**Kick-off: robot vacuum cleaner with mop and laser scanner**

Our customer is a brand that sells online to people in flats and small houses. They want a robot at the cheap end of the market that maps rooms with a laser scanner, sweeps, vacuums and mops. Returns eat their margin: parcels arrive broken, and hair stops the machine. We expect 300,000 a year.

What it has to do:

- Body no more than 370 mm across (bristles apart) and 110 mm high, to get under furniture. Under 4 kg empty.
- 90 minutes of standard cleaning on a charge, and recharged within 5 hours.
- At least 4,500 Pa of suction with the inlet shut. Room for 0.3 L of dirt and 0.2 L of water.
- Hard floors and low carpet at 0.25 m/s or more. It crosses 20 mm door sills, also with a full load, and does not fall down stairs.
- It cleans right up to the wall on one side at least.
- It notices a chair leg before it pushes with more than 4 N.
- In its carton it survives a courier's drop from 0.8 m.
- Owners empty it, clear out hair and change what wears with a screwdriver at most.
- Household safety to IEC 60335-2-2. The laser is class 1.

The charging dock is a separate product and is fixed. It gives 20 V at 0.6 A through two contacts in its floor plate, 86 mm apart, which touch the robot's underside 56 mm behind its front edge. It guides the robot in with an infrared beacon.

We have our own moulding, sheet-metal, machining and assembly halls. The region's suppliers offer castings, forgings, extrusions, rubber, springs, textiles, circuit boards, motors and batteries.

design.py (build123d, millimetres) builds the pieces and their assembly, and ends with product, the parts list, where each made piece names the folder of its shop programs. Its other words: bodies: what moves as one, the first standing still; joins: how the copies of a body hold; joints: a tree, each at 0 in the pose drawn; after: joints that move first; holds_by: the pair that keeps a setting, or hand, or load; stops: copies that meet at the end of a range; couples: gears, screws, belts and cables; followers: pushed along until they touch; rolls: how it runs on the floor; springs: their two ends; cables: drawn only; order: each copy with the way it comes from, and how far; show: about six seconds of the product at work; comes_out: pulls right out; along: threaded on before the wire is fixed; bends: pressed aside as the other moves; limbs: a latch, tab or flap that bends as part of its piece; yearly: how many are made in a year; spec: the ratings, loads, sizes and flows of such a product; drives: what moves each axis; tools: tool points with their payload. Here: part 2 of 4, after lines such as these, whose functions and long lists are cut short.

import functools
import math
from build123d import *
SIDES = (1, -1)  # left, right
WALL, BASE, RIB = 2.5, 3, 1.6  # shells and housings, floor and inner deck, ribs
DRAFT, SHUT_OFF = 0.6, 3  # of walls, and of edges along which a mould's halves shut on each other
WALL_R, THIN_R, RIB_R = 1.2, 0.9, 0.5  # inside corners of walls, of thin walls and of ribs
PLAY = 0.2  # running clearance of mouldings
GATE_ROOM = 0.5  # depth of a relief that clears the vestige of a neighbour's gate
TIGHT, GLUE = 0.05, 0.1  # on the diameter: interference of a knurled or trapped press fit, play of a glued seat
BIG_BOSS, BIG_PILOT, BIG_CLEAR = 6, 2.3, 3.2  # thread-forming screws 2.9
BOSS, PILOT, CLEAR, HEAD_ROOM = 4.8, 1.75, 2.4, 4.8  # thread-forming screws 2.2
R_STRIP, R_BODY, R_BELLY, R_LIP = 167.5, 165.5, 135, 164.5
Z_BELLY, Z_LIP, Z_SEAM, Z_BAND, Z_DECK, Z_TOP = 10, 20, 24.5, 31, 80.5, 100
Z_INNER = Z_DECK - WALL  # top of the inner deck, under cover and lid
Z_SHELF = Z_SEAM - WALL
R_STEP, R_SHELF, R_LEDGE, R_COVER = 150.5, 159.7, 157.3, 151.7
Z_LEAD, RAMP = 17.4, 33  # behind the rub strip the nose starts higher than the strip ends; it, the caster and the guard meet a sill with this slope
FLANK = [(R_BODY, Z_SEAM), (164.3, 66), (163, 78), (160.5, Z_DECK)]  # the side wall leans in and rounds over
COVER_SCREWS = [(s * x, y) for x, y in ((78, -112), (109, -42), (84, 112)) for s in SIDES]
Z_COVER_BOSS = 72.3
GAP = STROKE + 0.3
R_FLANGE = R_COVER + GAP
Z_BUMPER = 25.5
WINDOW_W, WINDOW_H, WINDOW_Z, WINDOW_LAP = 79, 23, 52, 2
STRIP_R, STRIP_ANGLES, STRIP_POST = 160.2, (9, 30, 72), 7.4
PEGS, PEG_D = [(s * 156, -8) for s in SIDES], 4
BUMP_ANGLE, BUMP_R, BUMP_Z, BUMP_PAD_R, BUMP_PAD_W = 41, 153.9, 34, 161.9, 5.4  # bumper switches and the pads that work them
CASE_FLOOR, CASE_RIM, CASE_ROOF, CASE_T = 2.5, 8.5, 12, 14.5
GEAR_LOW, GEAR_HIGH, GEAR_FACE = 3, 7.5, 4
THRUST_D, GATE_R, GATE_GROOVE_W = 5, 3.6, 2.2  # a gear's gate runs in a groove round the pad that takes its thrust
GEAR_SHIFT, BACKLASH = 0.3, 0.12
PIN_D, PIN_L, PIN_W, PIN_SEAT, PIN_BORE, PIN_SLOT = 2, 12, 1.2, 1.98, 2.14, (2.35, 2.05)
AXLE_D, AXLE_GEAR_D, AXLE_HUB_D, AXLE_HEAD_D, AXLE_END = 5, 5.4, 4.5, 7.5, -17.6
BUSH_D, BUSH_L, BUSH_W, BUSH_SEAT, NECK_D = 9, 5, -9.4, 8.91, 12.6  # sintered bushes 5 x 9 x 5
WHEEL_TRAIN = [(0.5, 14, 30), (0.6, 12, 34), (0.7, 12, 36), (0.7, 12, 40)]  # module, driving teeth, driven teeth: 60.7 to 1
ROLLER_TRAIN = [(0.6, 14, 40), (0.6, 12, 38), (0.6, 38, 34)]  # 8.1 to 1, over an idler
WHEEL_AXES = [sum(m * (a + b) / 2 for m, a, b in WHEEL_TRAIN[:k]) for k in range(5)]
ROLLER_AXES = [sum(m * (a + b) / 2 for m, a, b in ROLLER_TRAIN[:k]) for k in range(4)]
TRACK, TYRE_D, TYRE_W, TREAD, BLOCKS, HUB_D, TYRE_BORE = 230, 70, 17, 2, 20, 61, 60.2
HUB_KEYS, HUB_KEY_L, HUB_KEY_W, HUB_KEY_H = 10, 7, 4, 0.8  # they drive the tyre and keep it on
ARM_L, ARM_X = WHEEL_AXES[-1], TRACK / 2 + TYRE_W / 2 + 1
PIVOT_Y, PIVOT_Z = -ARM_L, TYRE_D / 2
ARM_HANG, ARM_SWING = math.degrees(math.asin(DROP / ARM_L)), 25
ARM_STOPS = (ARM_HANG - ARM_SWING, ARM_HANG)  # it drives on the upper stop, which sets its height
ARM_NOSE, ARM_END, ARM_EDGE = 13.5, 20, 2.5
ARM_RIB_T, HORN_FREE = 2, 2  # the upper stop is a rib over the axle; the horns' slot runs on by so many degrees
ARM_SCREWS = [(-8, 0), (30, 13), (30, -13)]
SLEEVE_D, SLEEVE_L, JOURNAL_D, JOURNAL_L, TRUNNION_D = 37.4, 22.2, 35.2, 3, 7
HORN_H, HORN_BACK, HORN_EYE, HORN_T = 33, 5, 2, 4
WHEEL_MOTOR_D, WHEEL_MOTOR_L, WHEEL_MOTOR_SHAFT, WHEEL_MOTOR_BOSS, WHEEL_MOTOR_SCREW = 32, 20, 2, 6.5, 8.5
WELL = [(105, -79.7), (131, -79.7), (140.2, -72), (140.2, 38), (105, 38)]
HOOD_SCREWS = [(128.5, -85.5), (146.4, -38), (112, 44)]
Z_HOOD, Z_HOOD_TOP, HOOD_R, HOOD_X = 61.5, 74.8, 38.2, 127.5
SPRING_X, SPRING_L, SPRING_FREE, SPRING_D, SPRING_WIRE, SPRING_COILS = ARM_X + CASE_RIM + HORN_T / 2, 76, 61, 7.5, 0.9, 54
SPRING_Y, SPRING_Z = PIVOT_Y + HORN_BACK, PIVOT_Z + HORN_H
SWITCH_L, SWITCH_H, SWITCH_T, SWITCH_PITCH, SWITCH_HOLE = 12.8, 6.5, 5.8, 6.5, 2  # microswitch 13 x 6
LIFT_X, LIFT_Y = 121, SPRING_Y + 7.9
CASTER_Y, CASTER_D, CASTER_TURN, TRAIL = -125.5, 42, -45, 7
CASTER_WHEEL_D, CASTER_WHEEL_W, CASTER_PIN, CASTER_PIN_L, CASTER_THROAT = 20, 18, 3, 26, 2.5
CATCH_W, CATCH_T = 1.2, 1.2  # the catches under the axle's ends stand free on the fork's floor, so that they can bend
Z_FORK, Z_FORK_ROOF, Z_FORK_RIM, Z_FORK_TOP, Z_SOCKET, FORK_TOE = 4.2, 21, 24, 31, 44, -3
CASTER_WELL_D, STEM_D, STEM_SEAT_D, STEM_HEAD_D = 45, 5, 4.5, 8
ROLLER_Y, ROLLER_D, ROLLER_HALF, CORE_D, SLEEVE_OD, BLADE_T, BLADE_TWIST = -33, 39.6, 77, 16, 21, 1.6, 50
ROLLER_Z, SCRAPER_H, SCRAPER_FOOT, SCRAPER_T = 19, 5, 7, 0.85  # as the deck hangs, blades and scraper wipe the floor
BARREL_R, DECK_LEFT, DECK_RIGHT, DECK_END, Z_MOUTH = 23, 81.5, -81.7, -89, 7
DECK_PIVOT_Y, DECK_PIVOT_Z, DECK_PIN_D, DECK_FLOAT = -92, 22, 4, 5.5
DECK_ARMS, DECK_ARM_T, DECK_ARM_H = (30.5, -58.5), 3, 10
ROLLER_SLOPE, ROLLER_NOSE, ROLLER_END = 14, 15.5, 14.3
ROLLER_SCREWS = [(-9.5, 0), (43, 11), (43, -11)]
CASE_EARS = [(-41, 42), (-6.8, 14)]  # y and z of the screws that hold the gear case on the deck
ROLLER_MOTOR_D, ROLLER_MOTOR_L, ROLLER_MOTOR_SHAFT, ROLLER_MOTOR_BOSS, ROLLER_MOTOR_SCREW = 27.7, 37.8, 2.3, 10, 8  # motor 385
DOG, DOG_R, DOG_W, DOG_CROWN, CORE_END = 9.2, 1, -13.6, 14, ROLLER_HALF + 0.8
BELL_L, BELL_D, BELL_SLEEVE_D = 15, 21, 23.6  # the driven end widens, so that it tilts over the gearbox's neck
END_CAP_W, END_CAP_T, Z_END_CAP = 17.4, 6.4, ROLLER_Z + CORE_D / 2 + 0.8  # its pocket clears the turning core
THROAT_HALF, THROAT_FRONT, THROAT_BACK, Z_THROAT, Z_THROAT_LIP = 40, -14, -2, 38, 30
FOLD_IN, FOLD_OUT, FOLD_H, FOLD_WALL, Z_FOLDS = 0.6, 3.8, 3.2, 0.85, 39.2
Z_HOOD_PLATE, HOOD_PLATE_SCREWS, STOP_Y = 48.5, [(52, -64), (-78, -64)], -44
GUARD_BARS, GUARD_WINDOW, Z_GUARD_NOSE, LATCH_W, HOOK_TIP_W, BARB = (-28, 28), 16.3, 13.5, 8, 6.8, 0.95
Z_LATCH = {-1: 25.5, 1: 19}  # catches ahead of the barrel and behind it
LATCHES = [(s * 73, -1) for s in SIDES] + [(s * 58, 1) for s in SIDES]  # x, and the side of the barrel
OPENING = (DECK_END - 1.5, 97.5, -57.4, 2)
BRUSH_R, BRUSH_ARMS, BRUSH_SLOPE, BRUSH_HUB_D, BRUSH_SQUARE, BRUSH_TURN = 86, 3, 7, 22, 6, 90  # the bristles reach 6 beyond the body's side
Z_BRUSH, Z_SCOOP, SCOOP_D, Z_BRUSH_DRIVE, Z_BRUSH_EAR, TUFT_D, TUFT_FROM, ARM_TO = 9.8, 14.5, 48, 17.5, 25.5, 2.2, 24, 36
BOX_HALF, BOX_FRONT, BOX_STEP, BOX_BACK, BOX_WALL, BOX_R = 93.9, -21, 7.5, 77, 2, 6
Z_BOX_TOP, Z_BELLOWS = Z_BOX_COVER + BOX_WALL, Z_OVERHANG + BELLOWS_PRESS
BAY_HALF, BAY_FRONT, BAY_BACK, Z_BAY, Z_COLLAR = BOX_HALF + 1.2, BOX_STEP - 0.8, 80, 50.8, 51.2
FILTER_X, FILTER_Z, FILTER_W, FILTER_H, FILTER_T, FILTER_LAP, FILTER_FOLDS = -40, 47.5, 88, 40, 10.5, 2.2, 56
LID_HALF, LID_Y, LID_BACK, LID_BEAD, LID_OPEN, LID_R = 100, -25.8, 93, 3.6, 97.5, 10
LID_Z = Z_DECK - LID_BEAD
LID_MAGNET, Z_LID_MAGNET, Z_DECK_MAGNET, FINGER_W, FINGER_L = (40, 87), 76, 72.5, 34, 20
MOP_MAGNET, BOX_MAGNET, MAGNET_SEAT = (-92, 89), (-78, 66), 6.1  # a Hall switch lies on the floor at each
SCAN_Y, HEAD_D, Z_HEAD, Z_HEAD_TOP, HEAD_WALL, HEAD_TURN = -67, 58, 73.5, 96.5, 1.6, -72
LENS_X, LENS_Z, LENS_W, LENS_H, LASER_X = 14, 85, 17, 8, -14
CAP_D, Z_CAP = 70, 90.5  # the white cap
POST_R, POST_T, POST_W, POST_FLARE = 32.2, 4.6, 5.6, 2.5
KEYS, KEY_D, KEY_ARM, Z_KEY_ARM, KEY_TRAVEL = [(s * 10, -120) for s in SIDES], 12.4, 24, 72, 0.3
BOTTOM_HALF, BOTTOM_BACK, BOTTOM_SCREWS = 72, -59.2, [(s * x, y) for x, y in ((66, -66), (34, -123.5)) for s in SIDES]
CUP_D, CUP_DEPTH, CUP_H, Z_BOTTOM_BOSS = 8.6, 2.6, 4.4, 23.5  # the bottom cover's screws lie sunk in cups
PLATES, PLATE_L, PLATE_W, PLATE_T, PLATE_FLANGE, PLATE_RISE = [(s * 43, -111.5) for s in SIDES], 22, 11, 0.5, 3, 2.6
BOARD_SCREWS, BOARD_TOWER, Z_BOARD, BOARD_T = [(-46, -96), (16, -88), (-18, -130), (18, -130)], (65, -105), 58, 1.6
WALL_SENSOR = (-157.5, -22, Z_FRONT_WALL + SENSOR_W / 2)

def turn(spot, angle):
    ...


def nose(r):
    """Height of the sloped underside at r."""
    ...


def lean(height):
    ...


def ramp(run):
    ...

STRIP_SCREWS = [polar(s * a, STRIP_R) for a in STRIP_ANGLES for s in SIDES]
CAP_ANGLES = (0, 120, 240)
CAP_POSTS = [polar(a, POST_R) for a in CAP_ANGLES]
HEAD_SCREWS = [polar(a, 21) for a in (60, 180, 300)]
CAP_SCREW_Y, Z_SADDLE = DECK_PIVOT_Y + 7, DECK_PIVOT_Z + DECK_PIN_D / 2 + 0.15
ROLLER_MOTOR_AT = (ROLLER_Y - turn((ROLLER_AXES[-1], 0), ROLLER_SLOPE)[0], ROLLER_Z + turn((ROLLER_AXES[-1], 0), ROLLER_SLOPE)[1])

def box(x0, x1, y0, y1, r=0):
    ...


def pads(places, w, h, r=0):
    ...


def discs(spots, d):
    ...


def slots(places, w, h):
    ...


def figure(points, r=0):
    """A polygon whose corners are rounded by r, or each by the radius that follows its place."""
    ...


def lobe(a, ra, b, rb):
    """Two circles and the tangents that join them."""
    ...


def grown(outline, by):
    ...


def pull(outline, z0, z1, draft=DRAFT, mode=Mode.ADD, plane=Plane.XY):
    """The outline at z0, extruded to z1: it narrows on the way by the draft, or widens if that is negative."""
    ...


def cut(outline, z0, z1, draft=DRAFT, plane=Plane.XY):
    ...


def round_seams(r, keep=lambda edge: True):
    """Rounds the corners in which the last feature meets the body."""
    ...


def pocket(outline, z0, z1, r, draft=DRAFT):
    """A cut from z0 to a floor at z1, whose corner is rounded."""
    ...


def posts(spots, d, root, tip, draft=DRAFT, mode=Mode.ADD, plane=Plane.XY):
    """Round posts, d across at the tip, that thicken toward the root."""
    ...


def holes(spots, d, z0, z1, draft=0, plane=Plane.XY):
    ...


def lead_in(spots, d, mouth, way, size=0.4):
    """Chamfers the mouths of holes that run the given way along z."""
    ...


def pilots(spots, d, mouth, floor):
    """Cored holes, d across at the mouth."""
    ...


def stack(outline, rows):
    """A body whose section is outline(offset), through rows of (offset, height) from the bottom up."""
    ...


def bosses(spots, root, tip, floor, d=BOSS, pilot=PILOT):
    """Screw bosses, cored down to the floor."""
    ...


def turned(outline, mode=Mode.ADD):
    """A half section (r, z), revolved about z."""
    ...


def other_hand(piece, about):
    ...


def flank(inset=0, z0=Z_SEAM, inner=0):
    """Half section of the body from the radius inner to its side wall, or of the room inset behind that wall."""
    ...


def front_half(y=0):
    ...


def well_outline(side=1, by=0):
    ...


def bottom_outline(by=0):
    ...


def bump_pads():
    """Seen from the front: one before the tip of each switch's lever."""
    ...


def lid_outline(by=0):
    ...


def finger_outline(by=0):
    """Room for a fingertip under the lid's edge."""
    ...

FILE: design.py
def make_top_cover():
    """Its face is."""
    with BuildPart() as cover:
        Cylinder(R_COVER, WALL, align=(Align.CENTER, Align.CENTER, Align.MIN))
        chamfer(cover.edges().group_by(Axis.Z)[-1], 0.4)
        cut(lid_outline(0.3), 0, WALL, 0)
        cut(box(-LID_HALF - 0.3, LID_HALF + 0.3, LID_Y - LID_BEAD - 0.7, LID_Y + 1), 0, WALL, 0)
        cut(finger_outline(), 0, WALL, 0)
        holes([(0, SCAN_Y)], HEAD_D + 1.4, 0, WALL)
        cut(pads([Pos(0, SCAN_Y) * Rot(0, 0, a) * Pos(0, 1 - POST_R) for a in CAP_ANGLES], POST_W + PLAY, POST_T + PLAY + 2, 2), 0, WALL, 0)  # sockets of the cap's posts
        holes(KEYS, KEY_D + 1, 0, WALL)
        bosses(COVER_SCREWS, 0.5, Z_COVER_BOSS - Z_INNER, 0)
    return cover.part


def make_lid():
    """Its origin lies on the hinge."""
    with BuildPart() as lid:
        pull(lid_outline().moved(Pos(0, -LID_Y)), LID_BEAD - WALL, LID_BEAD, 0)
        pull((discs([(0, 0)], 2 * LID_BEAD) & box(-5, 5, 0, 5)) + box(0, LID_BEAD, 0, LID_BEAD), -LID_HALF, LID_HALF, 0, plane=Plane.YZ)
        for side in SIDES:
            posts([(0, 0)], 2 * LID_BEAD, side * (LID_HALF - 8), side * LID_HALF, 0, plane=Plane.YZ)
            holes([(0, 0)], PIN_SEAT, side * (LID_HALF - 6), side * LID_HALF, plane=Plane.YZ)
        pull(pads([(s * x, 53.5) for x in (76, 90) for s in SIDES], RIB, 90) + pads([(0, y) for y in (11, 96)], 184, RIB), LID_BEAD - 1, LID_BEAD - WALL - 2.8)  # clear of the handle on either side
        magnet = [(LID_MAGNET[0], LID_MAGNET[1] - LID_Y)]
        posts(magnet, 9, LID_BEAD - 1, Z_LID_MAGNET - LID_Z)
        holes(magnet, MAGNET_SEAT, Z_LID_MAGNET - LID_Z, Z_LID_MAGNET + 3 - LID_Z)
    return lid.part


def window_outline(by=0):
    return slots([(0, WINDOW_Z)], WINDOW_W + 2 * by, WINDOW_H + 2 * by)


@functools.cache
def make_bumper():
    with BuildPart() as bumper:
        turned(flank(0, Z_BUMPER, R_FLANGE))
        turned(flank(WALL, Z_BUMPER - 1) & figure([(0, 0), (R_BODY, 0), (R_BODY, Z_INNER + 0.1), (R_FLANGE + 6, Z_INNER + 0.1), (R_FLANGE - 1, Z_INNER + 0.4), (0, Z_INNER + 0.4)]), Mode.SUBTRACT)
        turned([(R_FLANGE - 1, Z_DECK - 0.4), (FLANK[-1][0], Z_DECK), (FLANK[-1][0], Z_DECK + 1), (R_FLANGE - 1, Z_DECK + 1)], Mode.SUBTRACT)
        pull(front_half(), 0, Z_TOP, 0, Mode.INTERSECT)
        with BuildPart() as lugs:  # screw bosses, each tied forward into the wall
            for x, y in STRIP_SCREWS:
                pull(lobe((x, y), BOSS / 2, (x, y - 20), BOSS / 2 + 0.3), Z_BUMPER, Z_BUMPER + 7.5, 0)
            posts([(0, 0)], 2 * (R_BODY - 1.5), Z_BUMPER, Z_BUMPER + 7.5, 0, Mode.INTERSECT)
        with BuildPart() as pushers:
            turned(box(BUMP_PAD_R, R_BODY - 1.5, BUMP_Z - 1, BUMP_Z + SWITCH_T + 1))
            pull(bump_pads(), 0, R_BODY, 0, Mode.INTERSECT, Plane.XZ)
        pilots(STRIP_SCREWS, PILOT, Z_BUMPER, Z_BUMPER + 7.5)
        cut(window_outline(0.1), R_STEP, R_STRIP, 0, Plane.XZ)
        cut(wall_sensor_outline(), -R_STRIP, -R_FLANGE, 0, Plane.YZ)
    return bumper.part


def wall_sensor_outline():
    return slots([(WALL_SENSOR[1], WALL_SENSOR[2] + 0.8)], 12, 5)


def make_window():
    with BuildPart() as pane:
        turned(flank())
        pull(window_outline(), R_STEP, R_STRIP, 0, Mode.INTERSECT, Plane.XZ)
    with BuildPart() as window:
        turned(flank(WALL))  # the rim that lies behind the bumper's wall
        pull(window_outline(WINDOW_LAP), R_STEP, R_STRIP, 0, Mode.INTERSECT, Plane.XZ)
        add(pane.part)
        turned(flank(WALL + 1.2), Mode.SUBTRACT)
    return window.part


def make_rub_strip():
    inner, wall_in, top = R_STEP + GAP, R_BODY - WALL, Z_SHELF - 0.3
    with BuildPart() as strip:
        turned([(inner, nose(inner)), (R_LIP, Z_LIP), (R_BODY - 0.1, Z_LIP + 1), (R_BODY, 23.7), (R_STRIP - 0.7, 24), (R_STRIP, 24.8), (R_STRIP - 0.1, Z_BAND - 0.6), (R_STRIP - 0.7, Z_BAND), (R_BODY + 0.15, Z_BAND),
                (R_BODY + 0.05, Z_BUMPER), (wall_in + 0.1, Z_BUMPER), (wall_in, top), (inner + 1.9, top - 2.4), (inner + 1.8, top), (inner + 0.1, top)])
        pull(front_half(), 0, Z_TOP, 0, Mode.INTERSECT)
        posts(STRIP_SCREWS, STRIP_POST, nose(inner), Z_BUMPER)
        posts([(x + math.copysign(0.7, x), y) for x, y in PEGS], PEG_D + 1.6, nose(inner), top)
        posts(PEGS, PEG_D, top - 1, Z_SEAM, 0)
        turned([(R_STEP, Z_BELLY), (R_LIP, Z_BELLY), (R_LIP, Z_LIP), (R_STEP, nose(R_STEP))], Mode.SUBTRACT)
        cut(slots([(0, -R_BODY)], 5, 2 * GATE_ROOM + 0.2), Z_BAND, Z_BUMPER)  # room for the bumper's gate
        holes(STRIP_SCREWS, HEAD_ROOM, Z_BELLY, Z_BUMPER - 2, DRAFT)
        holes(STRIP_SCREWS, CLEAR, Z_BUMPER - 2, Z_BUMPER)
    return strip.part


def make_turret_cap():
    """Its origin lies on the scanner's axis."""
    with BuildPart() as cap:
        pull(discs([(0, 0)], CAP_D), Z_CAP, Z_TOP, 2)
        fillet(cap.edges().group_by(Axis.Z)[-1], 2)
        pocket(discs([(0, 0)], CAP_D - 2 * WALL), Z_CAP, Z_TOP - WALL, WALL_R, 2)
        pull(slots([Rot(0, 0, a) * Pos(0, -POST_R) for a in CAP_ANGLES], POST_W, POST_T), Z_INNER, Z_TOP - WALL + 0.1, -DRAFT)
        half, knee = POST_W / 2 - 0.2, Z_CAP - 4
        flare = figure([(-half, knee), (half, knee), (half + POST_FLARE, Z_CAP), (half + POST_FLARE + 0.1, Z_TOP - 2), (-half - POST_FLARE - 0.1, Z_TOP - 2), (-half - POST_FLARE, Z_CAP)])
        for angle in CAP_ANGLES:  # each post flares into the skirt
            with BuildPart() as gusset:
                pull(flare, 0, CAP_D, 0, plane=Plane.XZ.rotated((0, 0, angle)))
                turned([(POST_R - 0.8, knee), (POST_R + 1.1, knee), (POST_R + 1.3, Z_TOP), (POST_R - 1, Z_TOP)], Mode.INTERSECT)
        pilots(CAP_POSTS, PILOT, Z_INNER, Z_INNER + 11)
        lead_in(CAP_POSTS, PILOT, Z_INNER, 1, 0.3)
    return cap.part

def make_scanner_cover():
    with BuildPart() as cover:
        pull(discs([(0, 0)], HEAD_D), Z_HEAD, Z_HEAD_TOP)
        fillet(cover.edges().group_by(Axis.Z)[-1], 1.5)
        pocket(discs([(0, 0)], HEAD_D - 2 * HEAD_WALL), Z_HEAD, Z_HEAD_TOP - HEAD_WALL, THIN_R)
        posts(HEAD_SCREWS, HEAD_ROOM + 2.6, Z_HEAD_TOP - 1, Z_HEAD_TOP - 3.6)
        holes(HEAD_SCREWS, HEAD_ROOM, Z_HEAD_TOP, Z_HEAD_TOP - 2)
        holes(HEAD_SCREWS, CLEAR, Z_HEAD_TOP - 2, Z_HEAD_TOP - 3.6)
        cut(slots([(LENS_X, LENS_Z)], LENS_W, LENS_H), 8, HEAD_D, 0, Plane.XZ)
        holes([(LASER_X, LENS_Z - 1.5)], 5, 8, HEAD_D, plane=Plane.XZ)  # the laser's exit
    return cover.part


def make_key():
    """A clear key on a springy arm; it guides the light of the lamp under it."""
    low = Z_KEY_ARM - 1.2
    with BuildPart() as key:
        pull(discs([(0, 0)], KEY_D), low, Z_DECK)
        fillet(key.edges().group_by(Axis.Z)[-1], 0.6)
        pull(box(0, KEY_ARM, -1.5, 1.5) + slots([(KEY_ARM + 2, 0)], 11, 6.4), low, Z_KEY_ARM, 0)
        cut(discs([(0, 0)], KEY_D - 3), low, Z_DECK - 1.8)
        posts([(0, 0)], 2.6, Z_DECK - 1, Z_BOARD + BOARD_T + 7.5)
        holes([(KEY_ARM, 0)], CLEAR, low, Z_KEY_ARM)
        holes([(KEY_ARM + 5, 0)], 2.1, low, Z_KEY_ARM)
    return key.part


def make_bottom_cover():
    """Shuts the battery well and has windows for the charging plates."""
    with BuildPart() as cover:
        pull(bottom_outline(), 0, WALL, 0)
        cut(pads(PLATES, PLATE_L + 0.8, PLATE_W + 0.4), 0, WALL, 0)
        posts(BOTTOM_SCREWS, CUP_D, 1, CUP_H)
        holes(BOTTOM_SCREWS, BIG_CLEAR, 0, CUP_H)
        holes(BOTTOM_SCREWS, BIG_BOSS, 0, CUP_DEPTH)
        cut(pads([(x, OPENING[2]) for x, way in LATCHES if way < 0], LATCH_W + 5, 6), 0, WALL, 0)
    return cover.part


# Gears and gearboxes
def teeth(module, count, shift, phase=0):
    """Outline of an involute spur gear of 20 degrees; a tooth points along x, or a gap if phase is a half."""
    pressure = math.radians(20)
    pitch_r = module * count / 2
    base_r, tip_r, root_r = pitch_r * math.cos(pressure), pitch_r + module * (1 + shift), pitch_r - module * (1.25 - shift)
    involute = lambda angle: math.tan(angle) - angle
    half = lambda r: math.degrees((math.pi / 2 + 2 * shift * math.tan(pressure) - BACKLASH / 2) / count + involute(pressure) - involute(math.acos(min(base_r / r, 1))))
    middle_r = (max(base_r, root_r) + tip_r) / 2
    on = lambda r, side, step=0: turn((r, 0), (phase + step) * 360 / count + side * half(r))
    with BuildLine(Plane.XY) as tooth:
        ThreePointArc(on(root_r, -1), on(middle_r, -1), on(tip_r, -1))
        Line(on(tip_r, -1), on(tip_r, 1))
        ThreePointArc(on(tip_r, 1), on(middle_r, 1), on(root_r, 1))
        Line(on(root_r, 1), on(root_r, -1, 1))
    with BuildSketch() as outline:
        make_face([edge.rotate(Axis.Z, k * 360 / count) for k in range(count) for edge in tooth.edges()])
    return outline.sketch


def pinion(stage, shaft):
    with BuildPart() as gear:
        pull(teeth(*stage[:2], GEAR_SHIFT), GEAR_HIGH - 0.5, GEAR_HIGH + GEAR_FACE, 0)
        holes([(0, 0)], shaft - 0.04, 0, CASE_T)
        lead_in([(0, 0)], shaft, GEAR_HIGH - 0.5, 1, 0.3)
    return gear.part


def cored_wheel(module, count, low, hub_d, phase=0.5):
    """A toothed rim on a web, with a hub."""
    pull(teeth(module, count, -GEAR_SHIFT, phase), low, low + GEAR_FACE, 0)
    ring = discs([(0, 0)], module * (count - 3.1) - 3.2) - discs([(0, 0)], hub_d)
    if module * (count - 3.1) - 3.2 > hub_d + 3:
        cut(ring, low, low + 1, 0)
        cut(ring, low + GEAR_FACE - 1, low + GEAR_FACE, 0)


def cluster(driven, driving, wheel_high):
    """The wheel of one stage and the pinion of the next, in one piece on a steel pin. The wheel's outer face is flat, and carries the gate."""
    with BuildPart() as gear:
        cored_wheel(driven[0], driven[2], GEAR_HIGH if wheel_high else GEAR_LOW, driving[0] * (driving[1] + 2.6) + 0.4)
        pull(teeth(*driving[:2], GEAR_SHIFT), *((GEAR_LOW, GEAR_HIGH) if wheel_high else (GEAR_LOW + GEAR_FACE, GEAR_HIGH + GEAR_FACE)), 0)
        posts([(0, 0)], 4.2, GEAR_HIGH, CASE_FLOOR + PLAY if wheel_high else CASE_ROOF - PLAY, 0)
        holes([(0, 0)], PIN_BORE, 0, CASE_T)
    return gear.part


def output_gear(stage):
    with BuildPart() as gear:
        cored_wheel(stage[0], stage[2], GEAR_LOW, 10, 0.5 * (stage[1] < stage[2]))
        posts([(0, 0)], 8.6, CASE_FLOOR + 0.1, GEAR_LOW + 1, 0)
        holes([(0, 0)], AXLE_GEAR_D - TIGHT, 0, CASE_T)
        lead_in([(0, 0)], AXLE_GEAR_D, GEAR_LOW + GEAR_FACE, -1, 0.3)
    return gear.part


def make_wheel_pinion():
    return pinion(WHEEL_TRAIN[0], WHEEL_MOTOR_SHAFT)


def make_first_gear():
    return cluster(*WHEEL_TRAIN[0:2], True)


def make_second_gear():
    return cluster(*WHEEL_TRAIN[1:3], False)


def make_third_gear():
    return cluster(*WHEEL_TRAIN[2:4], True)


def make_axle_gear():
    return output_gear(WHEEL_TRAIN[3])


def make_roller_pinion():
    return pinion(ROLLER_TRAIN[0], ROLLER_MOTOR_SHAFT)


def make_roller_cluster():
    return cluster(*ROLLER_TRAIN[0:2], True)


def make_roller_idler():
    with BuildPart() as gear:
        cored_wheel(ROLLER_TRAIN[1][0], ROLLER_TRAIN[1][2], GEAR_LOW, 9)
        posts([(0, 0)], 4.2, GEAR_LOW, CASE_ROOF - PLAY, 0)
        holes([(0, 0)], PIN_BORE, 0, CASE_T)
    return gear.part


def make_roller_gear():
    module, idler, count = ROLLER_TRAIN[2]
    with BuildPart() as gear:
        pull(teeth(module, count, GEAR_SHIFT), GEAR_LOW, GEAR_LOW + GEAR_FACE, 0)
        cut(discs([(0, 0)], 16) - discs([(0, 0)], 10), GEAR_LOW + GEAR_FACE - 1.8, GEAR_LOW + GEAR_FACE, 0)
        posts([(0, 0)], 8.6, CASE_FLOOR + 0.1, GEAR_LOW + 1, 0)
        holes([(0, 0)], AXLE_GEAR_D - TIGHT, 0, CASE_T)
        lead_in([(0, 0)], AXLE_GEAR_D, GEAR_LOW + GEAR_FACE, -1, 0.3)
    return gear.part


def axle_profile():
    top, journal = GEAR_LOW + GEAR_FACE, AXLE_D / 2 - 0.02
    return [(0, AXLE_END), (AXLE_HUB_D / 2 - 0.4, AXLE_END), (AXLE_HUB_D / 2, AXLE_END + 0.6), (AXLE_HUB_D / 2, BUSH_W - 0.2), (journal, BUSH_W + 0.2), (journal, CASE_FLOOR + 0.1),
            (AXLE_GEAR_D / 2, CASE_FLOOR + 0.5), (AXLE_GEAR_D / 2, top), (AXLE_HEAD_D / 2, top), (AXLE_HEAD_D / 2, top + 1.3), (AXLE_HEAD_D / 2 - 0.4, top + 1.7), (0, top + 1.7)]


def make_axle():
    """Knurled under the gear and under the hub."""
    with BuildPart() as axle:
        turned(axle_profile())
    return axle.part


def thrust_pads(axes, wall, face):
    """On these a gear's gated face runs; the groove round each clears the gate's vestige."""
    spots, way = [(u, 0) for u in axes], math.copysign(1, face - wall)
    holes(spots, THRUST_D + 2 * GATE_GROOVE_W, wall, wall - way * GATE_ROOM)
    posts(spots, THRUST_D, wall - way, face - way * PLAY, 0)


def gear_room(outline, axes, screws, motor_boss, motor_screw):
    """Walls, pin seats, the neck for the axle's bushes and the motor's seat of a gear case."""
    axle = [(axes[-1], 0)]
    pull(outline, 0, CASE_RIM)
    pocket(grown(outline, -2), CASE_RIM, CASE_FLOOR, THIN_R)
    holes([(0, s * motor_screw) for s in SIDES], 5.3, CASE_FLOOR, CASE_FLOOR + THIN_R)  # flat seats for the heads
    bosses(screws, 1, CASE_RIM, 1.2, BOSS - 0.2)
    posts(axle, NECK_D - 0.2, 0, BUSH_W, 1.5)
    fillet(edges(Select.LAST).filter_by(GeomType.CIRCLE).filter_by(lambda edge: edge.is_closed and abs(edge.arc_center.Z) < 0.01), THIN_R)
    holes(axle, BUSH_D - 2, BUSH_W, CASE_FLOOR, 1.5)
    holes(axle, BUSH_SEAT, BUSH_W, BUSH_W + BUSH_L)
    holes(axle, BUSH_SEAT, CASE_FLOOR - BUSH_L, CASE_FLOOR)
    holes(axle, BUSH_SEAT - 0.05, BUSH_W, BUSH_W + 2.6, 5)  # long lead-ins
    holes(axle, BUSH_SEAT - 0.05, CASE_FLOOR, CASE_FLOOR - 2.6, 5)
    thrust_pads(axes[2:-1:2], CASE_FLOOR, GEAR_LOW)
    holes([(u, 0) for u in axes[1:-1]], PIN_SEAT, PIN_W, GEAR_LOW)
    holes([(0, 0)], motor_boss + 0.1, 0, CASE_FLOOR)
    holes([(0, s * motor_screw) for s in SIDES], 2.8, 0, CASE_FLOOR)


def gear_roof(outline, axes, screws, edge):
    """The cover of a gear case, with sunk screws. The last pin locates it in a round seat; the others lie in slots along their row."""
    pull(outline, CASE_RIM, CASE_T - edge * 1.4)
    pull(grown(outline, -lean(CASE_T - CASE_RIM - edge * 1.4)), CASE_T - edge * 1.4, CASE_T, 35)
    cut(grown(outline, -2), CASE_RIM, CASE_ROOF - 1.3)
    cut(grown(outline, -2.1), CASE_ROOF - 1.3, CASE_ROOF, 25)
    posts(screws, 6.4, CASE_ROOF + 0.3, CASE_RIM)
    holes(screws, CLEAR, CASE_T, CASE_RIM, DRAFT)
    holes(screws, HEAD_ROOM - 0.2, CASE_T + 1, CASE_ROOF - 0.2, DRAFT)
    padded = axes[1:-1:2]
    thrust_pads(padded, CASE_ROOF, GEAR_HIGH + GEAR_FACE)
    for u in axes[1:-1]:
        mouth, floor = GEAR_HIGH + GEAR_FACE + PLAY if u in padded else CASE_ROOF, PIN_W + PIN_L + 0.1
        if u == axes[-2]:
            holes([(u, 0)], PIN_SEAT, mouth, floor)
            lead_in([(u, 0)], PIN_D, mouth, 1, 0.3)
        else:
            cut(slots([(u, 0)], *PIN_SLOT), mouth, floor, 0)
            cut(slots([(u, 0)], *(size + 0.6 for size in PIN_SLOT)), mouth, mouth + 0.4, 45)


# Drive wheels
def arm_outline():
    return lobe((0, 0), ARM_NOSE, (ARM_L, 0), ARM_END)


def horn_points(swing=0):
    """The horn that rises from the pivot, seen from the side with the wheel hanging."""
    return [turn(p, swing) for p in ((-HORN_BACK, 10), (HORN_BACK, 10), (HORN_BACK, HORN_H + 2), (HORN_BACK - 1.5, HORN_H + 3.3), (0, HORN_H + 3.3), (-1.5, HORN_H + 2))]


@functools.cache
def make_left_arm():
    """x runs from the pivot to the axle, z outboard from the motor's face."""
    with BuildPart() as arm:
        pull(discs([(0, 0)], SLEEVE_D), 0, CASE_FLOOR - 0.5, 0)
        pull(figure(horn_points(ARM_HANG)), 0, CASE_FLOOR - 0.5, 0)  # works the lift switch
        pull(discs([(0, 0)], SLEEVE_D), 0, JOURNAL_L - SLEEVE_L, 1)
        posts([(0, 0)], JOURNAL_D, JOURNAL_L - SLEEVE_L, -SLEEVE_L, 0)
        pocket(discs([(0, 0)], WHEEL_MOTOR_D + 0.2 + 2 * lean(SLEEVE_L)), -SLEEVE_L, 0, THIN_R)
        gear_room(arm_outline(), WHEEL_AXES, ARM_SCREWS, WHEEL_MOTOR_BOSS, WHEEL_MOTOR_SCREW)
    return arm.part


def make_right_arm():
    return other_hand(make_left_arm(), Plane.XZ)


@functools.cache
def make_left_arm_cover():
    with BuildPart() as cover:
        pull(figure(horn_points(ARM_HANG)) - grown(arm_outline(), -1.9), CASE_RIM, CASE_RIM + HORN_T)
        gear_roof(arm_outline(), WHEEL_AXES, ARM_SCREWS, ARM_EDGE)
        holes([turn((HORN_EYE, HORN_H), ARM_HANG)], 2.2, CASE_T, CASE_RIM, DRAFT)
        posts([(0, 0)], TRUNNION_D + 2.4, CASE_T - 0.5, CASE_T + 0.9, 0)
        posts([(0, 0)], TRUNNION_D - 0.05, CASE_T, CASE_T + 3.6)
        holes([(0, 0)], TRUNNION_D - 3.4, CASE_T + 3.6, CASE_ROOF + 1.8, 1)
    return cover.part


def make_right_arm_cover():
    return other_hand(make_left_arm_cover(), Plane.XZ)


def hub_keys(by=0):
    return pads([Rot(0, 0, 360 / HUB_KEYS * k) * Pos(HUB_D / 2 - 0.5, 0) for k in range(HUB_KEYS)], 1 + 2 * (HUB_KEY_H + by), HUB_KEY_L + 2 * by)


def make_hub():
    """Its pale inboard face lies on z = 0."""
    with BuildPart() as hub:
        for way in SIDES:
            pull(discs([(0, 0)], HUB_D), TYRE_W / 2, (1 + way) * TYRE_W / 2)
            pull(hub_keys(), TYRE_W / 2, (TYRE_W + way * HUB_KEY_W) / 2, 2)
        pocket(discs([(0, 0)], HUB_D - 2 * WALL - 0.4), TYRE_W, WALL, WALL_R)
        posts([(0, 0)], 9.4, 1, BUSH_W - AXLE_END + 0.2, 1.5)
        pull(pads([Rot(0, 0, 60 * k) * Pos(16.5, 0) for k in range(6)], 25, RIB), 8, 1, -DRAFT)
        round_seams(RIB_R, lambda edge: edge.bounding_box().min.Z < 7 and math.hypot(edge.center().X, edge.center().Y) > 6)
        pull(pads([Rot(0, 0, 60 * k + 30) * Pos(19, 0) for k in range(6)], 20, RIB), TYRE_W - WALL, 1, -DRAFT)  # carry the cap
        round_seams(RIB_R, lambda edge: edge.bounding_box().min.Z < 7 and math.hypot(edge.center().X, edge.center().Y) > 10)
        holes([(0, 0)], AXLE_HUB_D - TIGHT, 0, TYRE_W)
        lead_in([(0, 0)], AXLE_HUB_D, BUSH_W - AXLE_END + 0.2, -1)
    return hub.part


def make_hub_cap():
    """Shuts the hub's outboard side closely round the arm's neck, against hair."""
    with BuildPart() as cap:
        pull(discs([(0, 0)], HUB_D - 2 * WALL - 0.4 - GLUE), TYRE_W, TYRE_W - WALL)
        holes([(0, 0)], NECK_D + 1, 0, TYRE_W)
    return cap.part


def make_tyre():
    """Two rows of blocks, each facing the other's gaps; it is stretched over the hub."""
    middle = TYRE_W / 2
    with BuildSketch() as row:
        Circle(TYRE_D / 2)
        with PolarLocations(TYRE_D / 2, BLOCKS):
            Trapezoid(5.6, 2 * TREAD, 78, rotation=90, mode=Mode.SUBTRACT)
    with BuildPart() as tyre:
        extrude(row.sketch.moved(Pos(0, 0, middle)), middle)
        extrude(row.sketch.moved(Rot(0, 0, 180 / BLOCKS)), middle)
        holes([(0, 0)], TYRE_BORE - lean(TYRE_W), 0, TYRE_W, DRAFT)
        cut(hub_keys(-0.1), (TYRE_W - HUB_KEY_W) / 2, (TYRE_W + HUB_KEY_W) / 2, 0)
        lead_in([(0, 0)], TYRE_BORE, 0, 1, 1.3)
        lead_in([(0, 0)], TYRE_BORE - lean(TYRE_W), TYRE_W, -1, 1.3)
    return tyre.part


def make_wheel_spring():
    with BuildPart() as spring:
        pull(discs([(0, 0)], SPRING_D) - discs([(0, 0)], SPRING_D - 2 * SPRING_WIRE), 0, SPRING_L, 0)
    return spring.part


def hood_solid(inset):
    """The wheel housing's body, or the room inside it."""
    with BuildPart() as drum:
        posts([(0, PIVOT_Z + 1.5)], 2 * (HOOD_R + WALL - inset), 100, 130, 0, plane=Plane.YZ)
        pull(box(WELL[0][0] - WALL + inset, HOOD_X - inset, -45, 45), PIVOT_Z, Z_HOOD_TOP + inset, DRAFT, Mode.INTERSECT)
        if inset:
            fillet(drum.edges().filter_by(GeomType.ELLIPSE), WALL_R)
    with BuildPart() as whole:
        pull(box(WELL[0][1] - WALL - 0.5 + inset, WELL[-1][1] + WALL + 0.5 - inset, 0, Z_HOOD - inset, 14 - inset), 100, 145, 0, plane=Plane.YZ)
        pull(well_outline(1, WALL - inset), PIVOT_Z, Z_HOOD_TOP + 3, DRAFT, Mode.INTERSECT)
        if inset:  # the room is rounded where roof and walls meet
            fillet(whole.edges().filter_by(lambda edge: edge.bounding_box().min.Z > PIVOT_Z + 1 and edge.bounding_box().size.Y > 0.01), WALL_R)
        with BuildPart():
            add(drum.part)
            pull(well_outline(1, WALL - inset), PIVOT_Z, Z_HOOD_TOP + 3, DRAFT, Mode.INTERSECT)
        if not inset:
            round_seams(WALL_R, lambda edge: edge.center().X > HOOD_X - 1 and edge.center().Z > Z_HOOD - 2)
    return whole.part


@functools.cache
def make_left_housing():
    """Hood over wheel and arm: upper halves of the arm's bearings, its stops, the spring's post."""
    lift_pins = [(LIFT_X + s * SWITCH_PITCH / 2, LIFT_Y) for s in SIDES]
    back, front = horn_points(ARM_STOPS[0])[1:3], horn_points(ARM_STOPS[1] + HORN_FREE)
    with BuildPart() as hood:
        add(hood_solid(0))
        pull(slots([Pos(*HOOD_SCREWS[0]) * Pos(0, 1.5), Pos(*HOOD_SCREWS[2]) * Pos(0, -1.5)], 7.4, 10.4) + slots([Pos(*HOOD_SCREWS[1]) * Pos(-1.5, 0)], 10.4, 7.4), PIVOT_Z, PIVOT_Z + WALL, 0)
        pull(pads([(SPRING_X, SPRING_Y + SPRING_L + 3.1)], HORN_T - 1, 6), SPRING_Z + 3, Z_HOOD - 2, -DRAFT)
        posts(lift_pins, SWITCH_HOLE + TIGHT, Z_HOOD - 1, Z_HOOD + 5, 0)
        add(hood_solid(WALL), mode=Mode.SUBTRACT)
        pull(box(ARM_X + 1, WELL[3][0] + 1, -ARM_RIB_T / 2, ARM_RIB_T / 2), PIVOT_Z + ARM_END, Z_HOOD - 1, -DRAFT)  # the arm's end lands on this rib
        round_seams(RIB_R)
        cut(box(WELL[0][0] + 0.1, HOOD_X - WALL - 0.1, -14, 14), Z_HOOD_TOP, Z_HOOD_TOP - 3)
        cut(figure([(PIVOT_Y + y, PIVOT_Z + z) for y, z in (*back, front[-1], front[0])]), ARM_X - 0.6, ARM_X + CASE_RIM + HORN_T + 0.6, 0, Plane.YZ)
        cut(pads([(SPRING_X, SPRING_Y + SPRING_L + 3)], HORN_T, 1.6), SPRING_Z - 0.5, SPRING_Z + 4, 0)  # notch for the spring's hook
        holes([(PIVOT_Y, PIVOT_Z)], JOURNAL_D + 2 * PLAY, 101, 106, plane=Plane.YZ)
        holes([(PIVOT_Y, PIVOT_Z)], TRUNNION_D + 2 * PLAY, 139, 144, plane=Plane.YZ)
        holes(HOOD_SCREWS, BIG_CLEAR, PIVOT_Z, PIVOT_Z + WALL)
    return hood.part


def make_right_housing():
    return other_hand(make_left_housing(), Plane.YZ)


# Caster
def fork_bowl(inset):
    """The fork's outer body, or the room in it. Its leading side is a ramp."""
    r, low, far = CASTER_D / 2, Z_FORK + inset, CASTER_D / 2 + 3
    outside = [(r - 4.6, low), (r - 2.8, low + 1), (r, 11.5), (r + 0.2, Z_FORK_RIM)]
    inside = [(r - 4.6, low), (r - inset, 12), (r + 0.2 - inset, Z_FORK_RIM)]
    toe = Z_FORK + inset / math.cos(math.radians(RAMP))
    with BuildPart() as bowl:
        turned([(0, low), *(inside if inset else outside), (0, Z_FORK_RIM)])
        cut(figure([(FORK_TOE + 6, toe - ramp(6)), (-far, toe + ramp(far + FORK_TOE)), (-far, 0)]), -far, far, 0, Plane.YZ)
    return bowl.part


def fork_pocket():
    return box(-CASTER_WHEEL_W / 2 - 0.6, CASTER_WHEEL_W / 2 + 0.6, TRAIL - 10.8, TRAIL + 10.8, 5)


def axle_slot(section, half):
    """A slot across the fork, so long each way at the axle's height. Its ends lean, since the mould's halves shut on each other there."""
    end = [(half + (CASTER_WHEEL_D / 2 - z) * math.tan(math.radians(SHUT_OFF)), z) for z in (0, Z_FORK_ROOF)]
    with BuildPart() as slot:
        pull(section, -half - 1, half + 1, 0, plane=Plane.YZ)
        pull(figure(end + [(-x, z) for x, z in end[::-1]]), -CASTER_D, CASTER_D, 0, Mode.INTERSECT, Plane.XZ)
    return slot.part


def axle_seat():
    """The room in the pocket's walls that carries the axle."""
    return axle_slot(lobe((TRAIL, CASTER_WHEEL_D / 2), CASTER_PIN / 2 + 0.01, (TRAIL, 0), CASTER_PIN / 2 + 0.6), CASTER_WHEEL_W / 2 + 2.5)


def axle_throat():
    """The way between the catches, with its lead-in, and the room for the axle above it."""
    z = CASTER_WHEEL_D / 2
    side = [(CASTER_THROAT / 2, z), (CASTER_THROAT / 2, z - 1.5), (CASTER_PIN / 2 + 0.2, Z_FORK)]
    way = figure([(TRAIL + y, z) for y, z in side] + [(TRAIL - y, z) for y, z in side[::-1]])
    return axle_slot(way + discs([(TRAIL, z)], CASTER_PIN + 0.02), CASTER_PIN_L / 2 + PLAY)


def make_caster_fork():
    """A bowl with a pocket for the wheel, which trails toward +y. The axle snaps in from below, and is prised out to clear hair."""
    axle_z, reach = CASTER_WHEEL_D / 2, CASTER_PIN_L / 2 + PLAY
    with BuildPart() as fork:
        add(fork_bowl(0))
        with BuildPart(mode=Mode.SUBTRACT) as hollow:
            add(fork_bowl(2))
            fillet([edge for face in hollow.faces().filter_by(GeomType.PLANE).sort_by(Axis.Z)[:2] for edge in face.edges()], THIN_R)
        with BuildPart():
            pull(grown(fork_pocket(), 1.8), Z_FORK + 1, Z_FORK_ROOF + 2)
            pull(pads([(s * (reach - CATCH_W / 2), TRAIL) for s in SIDES], CATCH_W, CASTER_PIN + 2 * CATCH_T), Z_FORK + 1, axle_z)  # catches
            pull(pads([(s * (reach + 4), TRAIL) for s in SIDES], 8, RIB), Z_FORK + 1, axle_z + 1)  # ribs that stop the axle's ends
            add(fork_bowl(1), mode=Mode.INTERSECT)
        posts([(0, 0)], 9, Z_FORK_ROOF + 1, Z_FORK_TOP)
        round_seams(RIB_R)
        pocket(fork_pocket(), Z_FORK, Z_FORK_ROOF, THIN_R)
        holes([(0, 0)], STEM_SEAT_D - TIGHT, Z_FORK_TOP, Z_FORK_ROOF + 1.5)
        lead_in([(0, 0)], STEM_SEAT_D, Z_FORK_TOP, -1)
        add(axle_seat(), mode=Mode.SUBTRACT)
        add(axle_throat(), mode=Mode.SUBTRACT)
    return fork.part


def make_caster_wheel():
    r, half, bore = CASTER_WHEEL_D / 2, CASTER_WHEEL_W / 2, CASTER_PIN / 2 + 0.12
    with BuildSketch() as section:
        with BuildLine():
            crown = ThreePointArc((r - 2.8, -half), (r, 0), (r - 2.8, half))
            Polyline(crown @ 1, (r - 4.3, half), (r - 4.5, 1), (3.6, 1), (3.3, half), (bore + lean(half), half), (bore, 0), (bore + lean(half), -half), (3.3, -half), (3.6, -1), (r - 4.5, -1), (r - 4.3, -half), crown @ 0)
        make_face()
    with BuildPart() as wheel:
        turned(section.sketch)
    return wheel.part


def stem_profile():
    low, top = Z_FORK_ROOF + 2, Z_SOCKET + 0.1
    return [(0, low), (STEM_SEAT_D / 2 - 0.4, low), (STEM_SEAT_D / 2, low + 0.6), (STEM_SEAT_D / 2, Z_FORK_TOP), (STEM_D / 2, Z_FORK_TOP + 0.5), (STEM_D / 2, top), (STEM_HEAD_D / 2, top), (STEM_HEAD_D / 2, top + 1.2), (STEM_HEAD_D / 2 - 0.4, top + 1.6), (0, top + 1.6)]


def make_caster_stem():
    """Knurled where it sits in the fork."""
    with BuildPart() as stem:
        turned(stem_profile())
    return stem.part


# Brush deck
def barrel(inset, x0, x1):
    """The roller's hood, or the room inside it: a round roof on walls that open downward."""
    r = BARREL_R - inset
    foot = r + 2 * lean(ROLLER_Z - Z_MOUTH)
    with BuildSketch() as section:
        with BuildLine():
            roof = ThreePointArc((ROLLER_Y - r, ROLLER_Z + 0.4), (ROLLER_Y, ROLLER_Z + r), (ROLLER_Y + r, ROLLER_Z + 0.4))
            Polyline(roof @ 1, (ROLLER_Y + foot, Z_MOUTH), (ROLLER_Y - foot, Z_MOUTH), roof @ 0)
        make_face()
    with BuildPart() as hood:
        pull(section.sketch, x0 - 1, x1 + 1, 0, plane=Plane.YZ)
        pull(box(x0, x1, -70, 0), Z_MOUTH, Z_THROAT + 5, DRAFT, Mode.INTERSECT)
    return hood.part


def throat_outline(by=0):
    return box(-THROAT_HALF - by, THROAT_HALF + by, THROAT_FRONT - by, THROAT_BACK + by, 3 + by)


def latch_y(way, out=0):
    return ROLLER_Y + way * (BARREL_R + 1.3 + out)


def guard_nose():
    """Seen from the side: all that lies under the top of the guard's front bar."""
    rear, crest = ROLLER_Y - GUARD_WINDOW, ROLLER_Y - BARREL_R + WALL - 0.4
    return figure([(rear, 0), (rear, Z_MOUTH), (crest, Z_GUARD_NOSE), (crest - 10, Z_GUARD_NOSE), (crest - 10, 0)])


def deck_stop():
    """The corner of the deck's ribs that meets the plate above when the deck has floated right up."""
    y, z = turn((STOP_Y - DECK_PIVOT_Y, Z_HOOD_PLATE - DECK_PIVOT_Z), -DECK_FLOAT)
    return DECK_PIVOT_Y + y, DECK_PIVOT_Z + z


@functools.cache
def make_brush_deck():
    with BuildPart() as deck:
        add(barrel(0, DECK_RIGHT, DECK_LEFT + 1))
        pull(throat_outline(2), Z_THROAT, Z_MOUTH, -DRAFT)
        pull(box(DECK_END, DECK_RIGHT + 2, ROLLER_Y - END_CAP_W / 2 - 2.5, ROLLER_Y + END_CAP_W / 2 + 2.5, 1), Z_MOUTH, Z_END_CAP + WALL)
        for x, way in LATCHES:
            pull(pads([(x, latch_y(way, -1.5))], LATCH_W, 3), Z_LATCH[way], Z_MOUTH, -DRAFT)
        pull(pads([(s * 50, deck_stop()[0] - 2) for s in SIDES], 2, 4), deck_stop()[1], 30, -DRAFT)
        for y, z in CASE_EARS:
            pull(box(DECK_LEFT - 9, DECK_LEFT + 1, y - 2.2 - 2 * (z < ROLLER_Z), y + 2.2), z + 2.2, Z_MOUTH, -DRAFT)
        for way in SIDES:
            pull(pads([(x, (DECK_PIVOT_Y - 4 + ROLLER_Y - 20) / 2) for x in DECK_ARMS], DECK_ARM_T, ROLLER_Y - 20 - DECK_PIVOT_Y + 4), DECK_PIVOT_Z, DECK_PIVOT_Z + way * DECK_ARM_H / 2)
        for x, side in zip(DECK_ARMS, SIDES):
            posts([(DECK_PIVOT_Y, DECK_PIVOT_Z)], DECK_PIN_D, x, x + side * 6, 0, plane=Plane.YZ)
        with BuildPart(mode=Mode.SUBTRACT) as hollow:
            add(barrel(WALL, DECK_RIGHT + WALL, DECK_LEFT - WALL + 0.3))
            fillet(hollow.edges().filter_by(lambda edge: abs(edge.center().X) > ROLLER_HALF and edge.center().Z > Z_MOUTH + 1), WALL_R)
        cut(throat_outline(), Z_THROAT, Z_MOUTH, -DRAFT)
        cut(box(-THROAT_HALF - lean(Z_THROAT - Z_THROAT_LIP), THROAT_HALF + lean(Z_THROAT - Z_THROAT_LIP), THROAT_FRONT - 4, THROAT_FRONT + 4), Z_THROAT_LIP, Z_MOUTH, -DRAFT)  # a blunt lip where throat and roof meet
        cut(box(DECK_END + 2, DECK_RIGHT + 3, ROLLER_Y - END_CAP_W / 2 - 0.3, ROLLER_Y + END_CAP_W / 2 + 0.3), Z_MOUTH, Z_END_CAP)
        cut(pads([(DECK_END + 2, ROLLER_Y)], 2 * GATE_ROOM, 3), Z_MOUTH, ROLLER_Z - 5)  # room for the end cap's gate
        cut(pads([(DECK_LEFT - 4.5, CASE_EARS[1][0] - 1.3)], 6, 3.6), Z_MOUTH, CASE_EARS[1][1] - 2.2)
        cut(guard_nose(), DECK_END, DECK_LEFT + 1, 0, Plane.YZ)
        cut(box(DECK_LEFT, DECK_LEFT + 5, -70, 5), 0, Z_TOP, 0)
        cut(lobe((ROLLER_Y, ROLLER_Z), 10.6, (ROLLER_Y, 0), 11), DECK_LEFT - 4, DECK_LEFT, 0, Plane.YZ)
        holes(CASE_EARS, PILOT - 2 * lean(8), DECK_LEFT, DECK_LEFT - 8, DRAFT, Plane.YZ)
    return deck.part


def make_deck_plate():
    """Lies over the brush deck as the front of the bay's floor, and keeps dust from the boards."""
    ear_y = CASE_EARS[0][0] - 2
    with BuildPart() as plate:
        pull(box(-BAY_HALF - 1.5, BAY_HALF + 1.5, OPENING[2], BAY_FRONT, 2) + slots([(x, y + 3) for x, y in HOOD_PLATE_SCREWS], 8, 14), 0, WALL, 0)
        cut(box(-THROAT_HALF - 5.4, THROAT_HALF + 5.4, THROAT_FRONT - 8.6, THROAT_BACK + 5.2, 6), 0, WALL, 0)
        cut(pads([(DECK_LEFT - 2.5, ear_y)], 17, 11, 2), 0, WALL, 0)
        holes(HOOD_PLATE_SCREWS, CLEAR, 0, WALL)
    return plate.part


def roller_case_outline():
    return lobe((0, 0), ROLLER_NOSE, (ROLLER_AXES[-1], 0), ROLLER_END)


def case_ears():
    return [turn((y - ROLLER_MOTOR_AT[0], z - ROLLER_MOTOR_AT[1]), ROLLER_SLOPE) for y, z in CASE_EARS]


def make_roller_case():
    with BuildPart() as case:
        for ear in case_ears():
            pull(lobe((ROLLER_AXES[-1], 0), 12, ear, 3.2), 0, CASE_FLOOR - 0.5, 0)
        gear_room(roller_case_outline(), ROLLER_AXES, ROLLER_SCREWS, ROLLER_MOTOR_BOSS, ROLLER_MOTOR_SCREW)
        holes(case_ears(), CLEAR, 0, CASE_FLOOR)
    return case.part


def make_roller_case_cover():
    with BuildPart() as cover:
        gear_roof(roller_case_outline(), ROLLER_AXES, ROLLER_SCREWS, 1)
    return cover.part


def make_drive_square():
    """Crowned, so that the roller tilts off it once the guard is away."""
    land = pads([(0, 0)], DOG, DOG, DOG_R)
    with BuildPart() as dog:
        pull(land, DOG_W - 1, DOG_W + 1, 0)
        pull(land, DOG_W + 1, BUSH_W - PLAY, DOG_CROWN)
        pull(land, DOG_W - 1, AXLE_END, DOG_CROWN)
        holes([(0, 0)], AXLE_HUB_D - TIGHT, AXLE_END, 0)
        lead_in([(0, 0)], AXLE_HUB_D, BUSH_W - PLAY, -1)
    return dog.part


def core_outline():
    """Half section of the roller's core; z runs along it from its middle toward the gearbox."""
    return [(0, -ROLLER_HALF - 2), (CORE_D / 2, -ROLLER_HALF - 2), (CORE_D / 2, CORE_END - BELL_L), (BELL_D / 2, CORE_END - 4), (BELL_D / 2, CORE_END), (0, CORE_END)]


def make_roller_core():
    idle, mouth, socket = -ROLLER_HALF - 2, DECK_LEFT + DOG_W + 3, DECK_LEFT + AXLE_END - 1
    with BuildPart() as core:
        turned(core_outline())
        holes([(0, 0)], NECK_D + 1.6, CORE_END, mouth, DOG_CROWN)
        cut(pads([(0, 0)], DOG + 2 * PLAY, DOG + 2 * PLAY, DOG_R), mouth, socket)
        cut(discs([(0, 0)], DOG - 0.8), socket, -4)
        holes([(0, 0)], BUSH_SEAT, idle, idle + BUSH_L)
        cut(discs([(0, 0)], BUSH_D - 0.5), idle + BUSH_L, -7)
        lead_in([(0, 0)], BUSH_D, idle, 1, 0.3)
    return core.part


def chevron(outline):
    """The outline twisted one way along each half of the roller, with gaps for the guard's bars."""
    spans = [(0, GUARD_BARS[1] - 2), (GUARD_BARS[1] + 2, ROLLER_HALF)]
    twist = BLADE_TWIST / ROLLER_HALF
    half = [Solid.extrude_linear_with_rotation(f.moved(Pos(0, 0, a) * Rot(0, 0, a * twist)), (0, 0, a), (0, 0, b - a), (b - a) * twist) for f in outline.faces() for a, b in spans]
    return half + [s.mirror(Plane.XY) for s in half]


@functools.cache
def make_roller_sleeve():
    reach, end = ROLLER_D / 2 - SLEEVE_OD / 2 + 1, ROLLER_HALF + 0.5
    with BuildPart() as sleeve:
        turned([(0, -end), (SLEEVE_OD / 2, -end), (SLEEVE_OD / 2, CORE_END - BELL_L), (BELL_SLEEVE_D / 2, CORE_END - 4), (BELL_SLEEVE_D / 2, end), (0, end)])
        add(chevron(pads([Rot(0, 0, 60 * k) * Pos(ROLLER_D / 2 - reach / 2, 0) for k in range(6)], reach, BLADE_T)))
        turned(core_outline(), Mode.SUBTRACT)
    return sleeve.part


def make_end_cap():
    """Carries the pin on which the roller's idle end runs; z runs along the pin from the cap's back."""
    outline = box(-END_CAP_W / 2, END_CAP_W / 2, Z_MOUTH - ROLLER_Z, Z_END_CAP - ROLLER_Z, 1)
    with BuildPart() as cap:
        pull(outline, 0, END_CAP_T)
        cut(grown(outline, -1.8), END_CAP_T, 1.8)
        posts([(0, 0)], 8.8, 1, END_CAP_T + 1)
        holes([(0, 0)], AXLE_D - TIGHT, 0, END_CAP_T + 1)
        lead_in([(0, 0)], AXLE_D, END_CAP_T + 1, -1)
    return cap.part


def hook_wide(section, x, catch, plane):
    """A section seen from the side, as wide as the hook at x, whose sides lean."""
    with BuildPart() as body:
        pull(figure(section), x - LATCH_W, x + LATCH_W, 0, plane=plane)
        pull(pads([Plane(plane.z_dir * x, x_dir=plane.z_dir).location], HOOK_TIP_W, 2 * R_BODY), catch + 4, 0, -SHUT_OFF, Mode.INTERSECT)
    return body.part

def barb_window(x, y, way, catch, top, plane=Plane.YZ):
    """The room through which a hook's barb is moulded, from under the plate up to top."""
    back = lambda z: (y + way * (0.05 + lean(catch - z)), z)
    front = lambda z: (y - way * (BARB + 0.4 + (catch - z) * math.tan(math.radians(SHUT_OFF))), z)
    return hook_wide([back(1), back(top), front(top), front(1)], x, catch, plane)


def hook(x, y, way, z0, catch, plane=Plane.YZ):
    """A springy arm whose inner face stands at y, with a barb that points against way: ramps of 25 degrees on and 50 off."""
    side = lambda out, z: (y + way * out, z)
    outline = [side(0, z0), side(1.6, z0), side(1.3, catch + 3.5), side(0.2, catch + 3.5), side(-BARB, catch + 1.1), side(-BARB, catch + 0.7), side(0, catch - 0.1)]
    return add(hook_wide(outline, x, catch, plane))


def guard_windows(rise=-0.1):
    """They end so far above the catches."""
    return [barb_window(x, latch_y(way, 0.2), way, Z_LATCH[way], Z_LATCH[way] + rise) for x, way in LATCHES]


def make_guard():
    """Its front bar is a ramp that starts above the belly, so that a sill lifts the deck. Fingers pull it off by its rear edge."""
    low, front, rear = Z_MOUTH - WALL, ROLLER_Y - BARREL_R - 0.3, ROLLER_Y - GUARD_WINDOW
    with BuildPart() as guard:
        outline = box(DECK_END, DECK_LEFT - 0.3, front, THROAT_BACK + 2.6, 3) + pads([(x, latch_y(way)) for x, way in LATCHES], LATCH_W + 4, 4.4)
        pull(outline, Z_MOUTH, Z_MOUTH - 1, 0)
        pull(outline, Z_MOUTH - 1, low, 25)
        with BuildPart():
            pull(outline, Z_GUARD_NOSE, Z_MOUTH, 0)
            pull(guard_nose(), DECK_END - 1, DECK_LEFT, 0, Mode.INTERSECT, Plane.YZ)
        pull(box(-ROLLER_HALF, ROLLER_HALF, ROLLER_Y + 17.8, ROLLER_Y + 19.4), Z_MOUTH - 1, Z_MOUTH + 2, 0)  # lip that throws the dirt up
        edges = [-ROLLER_HALF - 1.6, *GUARD_BARS, ROLLER_HALF + 1.6]
        for a, b in zip(edges, edges[1:]):
            cut(box(a + 1, b - 1, rear, ROLLER_Y + GUARD_WINDOW, 1), Z_MOUTH, low, 0)
        for x, way in LATCHES:
            hook(x, latch_y(way, 0.2), way, (Z_MOUTH if way > 0 else Z_GUARD_NOSE) - 1, Z_LATCH[way])
        cut(figure([(rear + 2, low - 0.2), (rear - 12, low - 0.2 + ramp(14)), (rear - 12, 0), (rear + 2, 0)]), DECK_END - 1, DECK_LEFT, 0, Plane.YZ)
        add(guard_windows(), mode=Mode.SUBTRACT)
    return guard.part


def scraper_section():
    """Its foot lies under z = 0, and its thin lip trails at 45 degrees."""
    h, t = SCRAPER_H, round(SCRAPER_T / math.sqrt(2), 1)
    return [(0, 0), (h, -h), (h + t, t - h), (1 + 2 * t, -1), (SCRAPER_FOOT, -1), (SCRAPER_FOOT, 0)]


def make_scraper():
    with BuildPart() as strip:
        pull(figure(scraper_section()), -ROLLER_HALF, ROLLER_HALF, 0, plane=Plane.YZ)
    return strip.part


def make_pivot_cap():
    with BuildPart() as cap:
        pull(box(-2.3, 2.3, DECK_PIVOT_Y - CAP_SCREW_Y - 4.5, 3.2, 1.5), 0, 2, 0)
        holes([(0, 0)], CLEAR, 0, 2)
    return cap.part


def bellows_body(inside):
    """The bellows' outer body, or the room in it. Its skirt is stretched over the throat, and its lip presses on the box."""
    skirt = Z_THROAT - 2
    folds = [((FOLD_OUT if k % 2 else FOLD_IN) + FOLD_WALL * (not inside), Z_FOLDS + k * FOLD_H) for k in range(5)]
    if inside:
        return stack(throat_outline, [(1.65, skirt), (1.65, Z_THROAT), (FOLD_IN, Z_THROAT), *folds, (FOLD_IN, Z_BELLOWS)])
    return stack(throat_outline, [(3.1, skirt), (3.1, Z_THROAT + 0.6), *folds, (2, Z_BELLOWS)])


def make_bellows():
    with BuildPart() as bellows:
        add(bellows_body(False))
        add(bellows_body(True), mode=Mode.SUBTRACT)
    return bellows.part


# Side brush
def brush_planes():
    """For each arm, a plane whose normal runs out along it."""
    return [Plane(Rot(0, 0, 360 / BRUSH_ARMS * k) * Pos(0, 0, Z_BRUSH) * Rot(0, 90 + BRUSH_SLOPE, 0)) for k in range(BRUSH_ARMS)]


def make_side_brush():
    with BuildPart() as brush:
        turned([(0, 5), (BRUSH_HUB_D / 2 - 3, 5), (BRUSH_HUB_D / 2, 8), (BRUSH_HUB_D / 2 - 0.2, 13.5), (0, 13.5)])
        for plane in brush_planes():
            posts([(0, 0)], 3.9, BRUSH_HUB_D / 2 - 3, ARM_TO, 0, plane=plane)
            holes([(0, 0)], TUFT_D, TUFT_FROM, ARM_TO, plane=plane)
        turned([(6, 14), (6.2, 7.2), (BRUSH_HUB_D / 2 - 3.6, 7.2), (BRUSH_HUB_D / 2 - 2.2, 8.6), (BRUSH_HUB_D / 2 - 2, 14)], Mode.SUBTRACT)
        cut(pads([(0, 0)], BRUSH_SQUARE + 0.15, BRUSH_SQUARE + 0.15), 13.5, 9)
        holes([(0, 0)], HEAD_ROOM, 5, 7.2)  # the square carries the torque; the screw only keeps the brush on
        holes([(0, 0)], CLEAR, 7.2, 9)
    return brush.part


def make_tuft():
    with BuildPart() as tuft:
        turned([(0, TUFT_FROM), (TUFT_D / 2, TUFT_FROM), (TUFT_D / 2, ARM_TO + 3), (0.9, BRUSH_R), (0, BRUSH_R)])
    return tuft.part


# Box for dust and water
def box_outline(front=BOX_FRONT, by=0):
    return box(-BOX_HALF - by, BOX_HALF + by, front - by, BOX_BACK + by, BOX_R + by)


def filter_outline(by=0):
    return pads([(FILTER_X, FILTER_Z)], FILTER_W + 2 * by, FILTER_H + 2 * by, 2 + by)
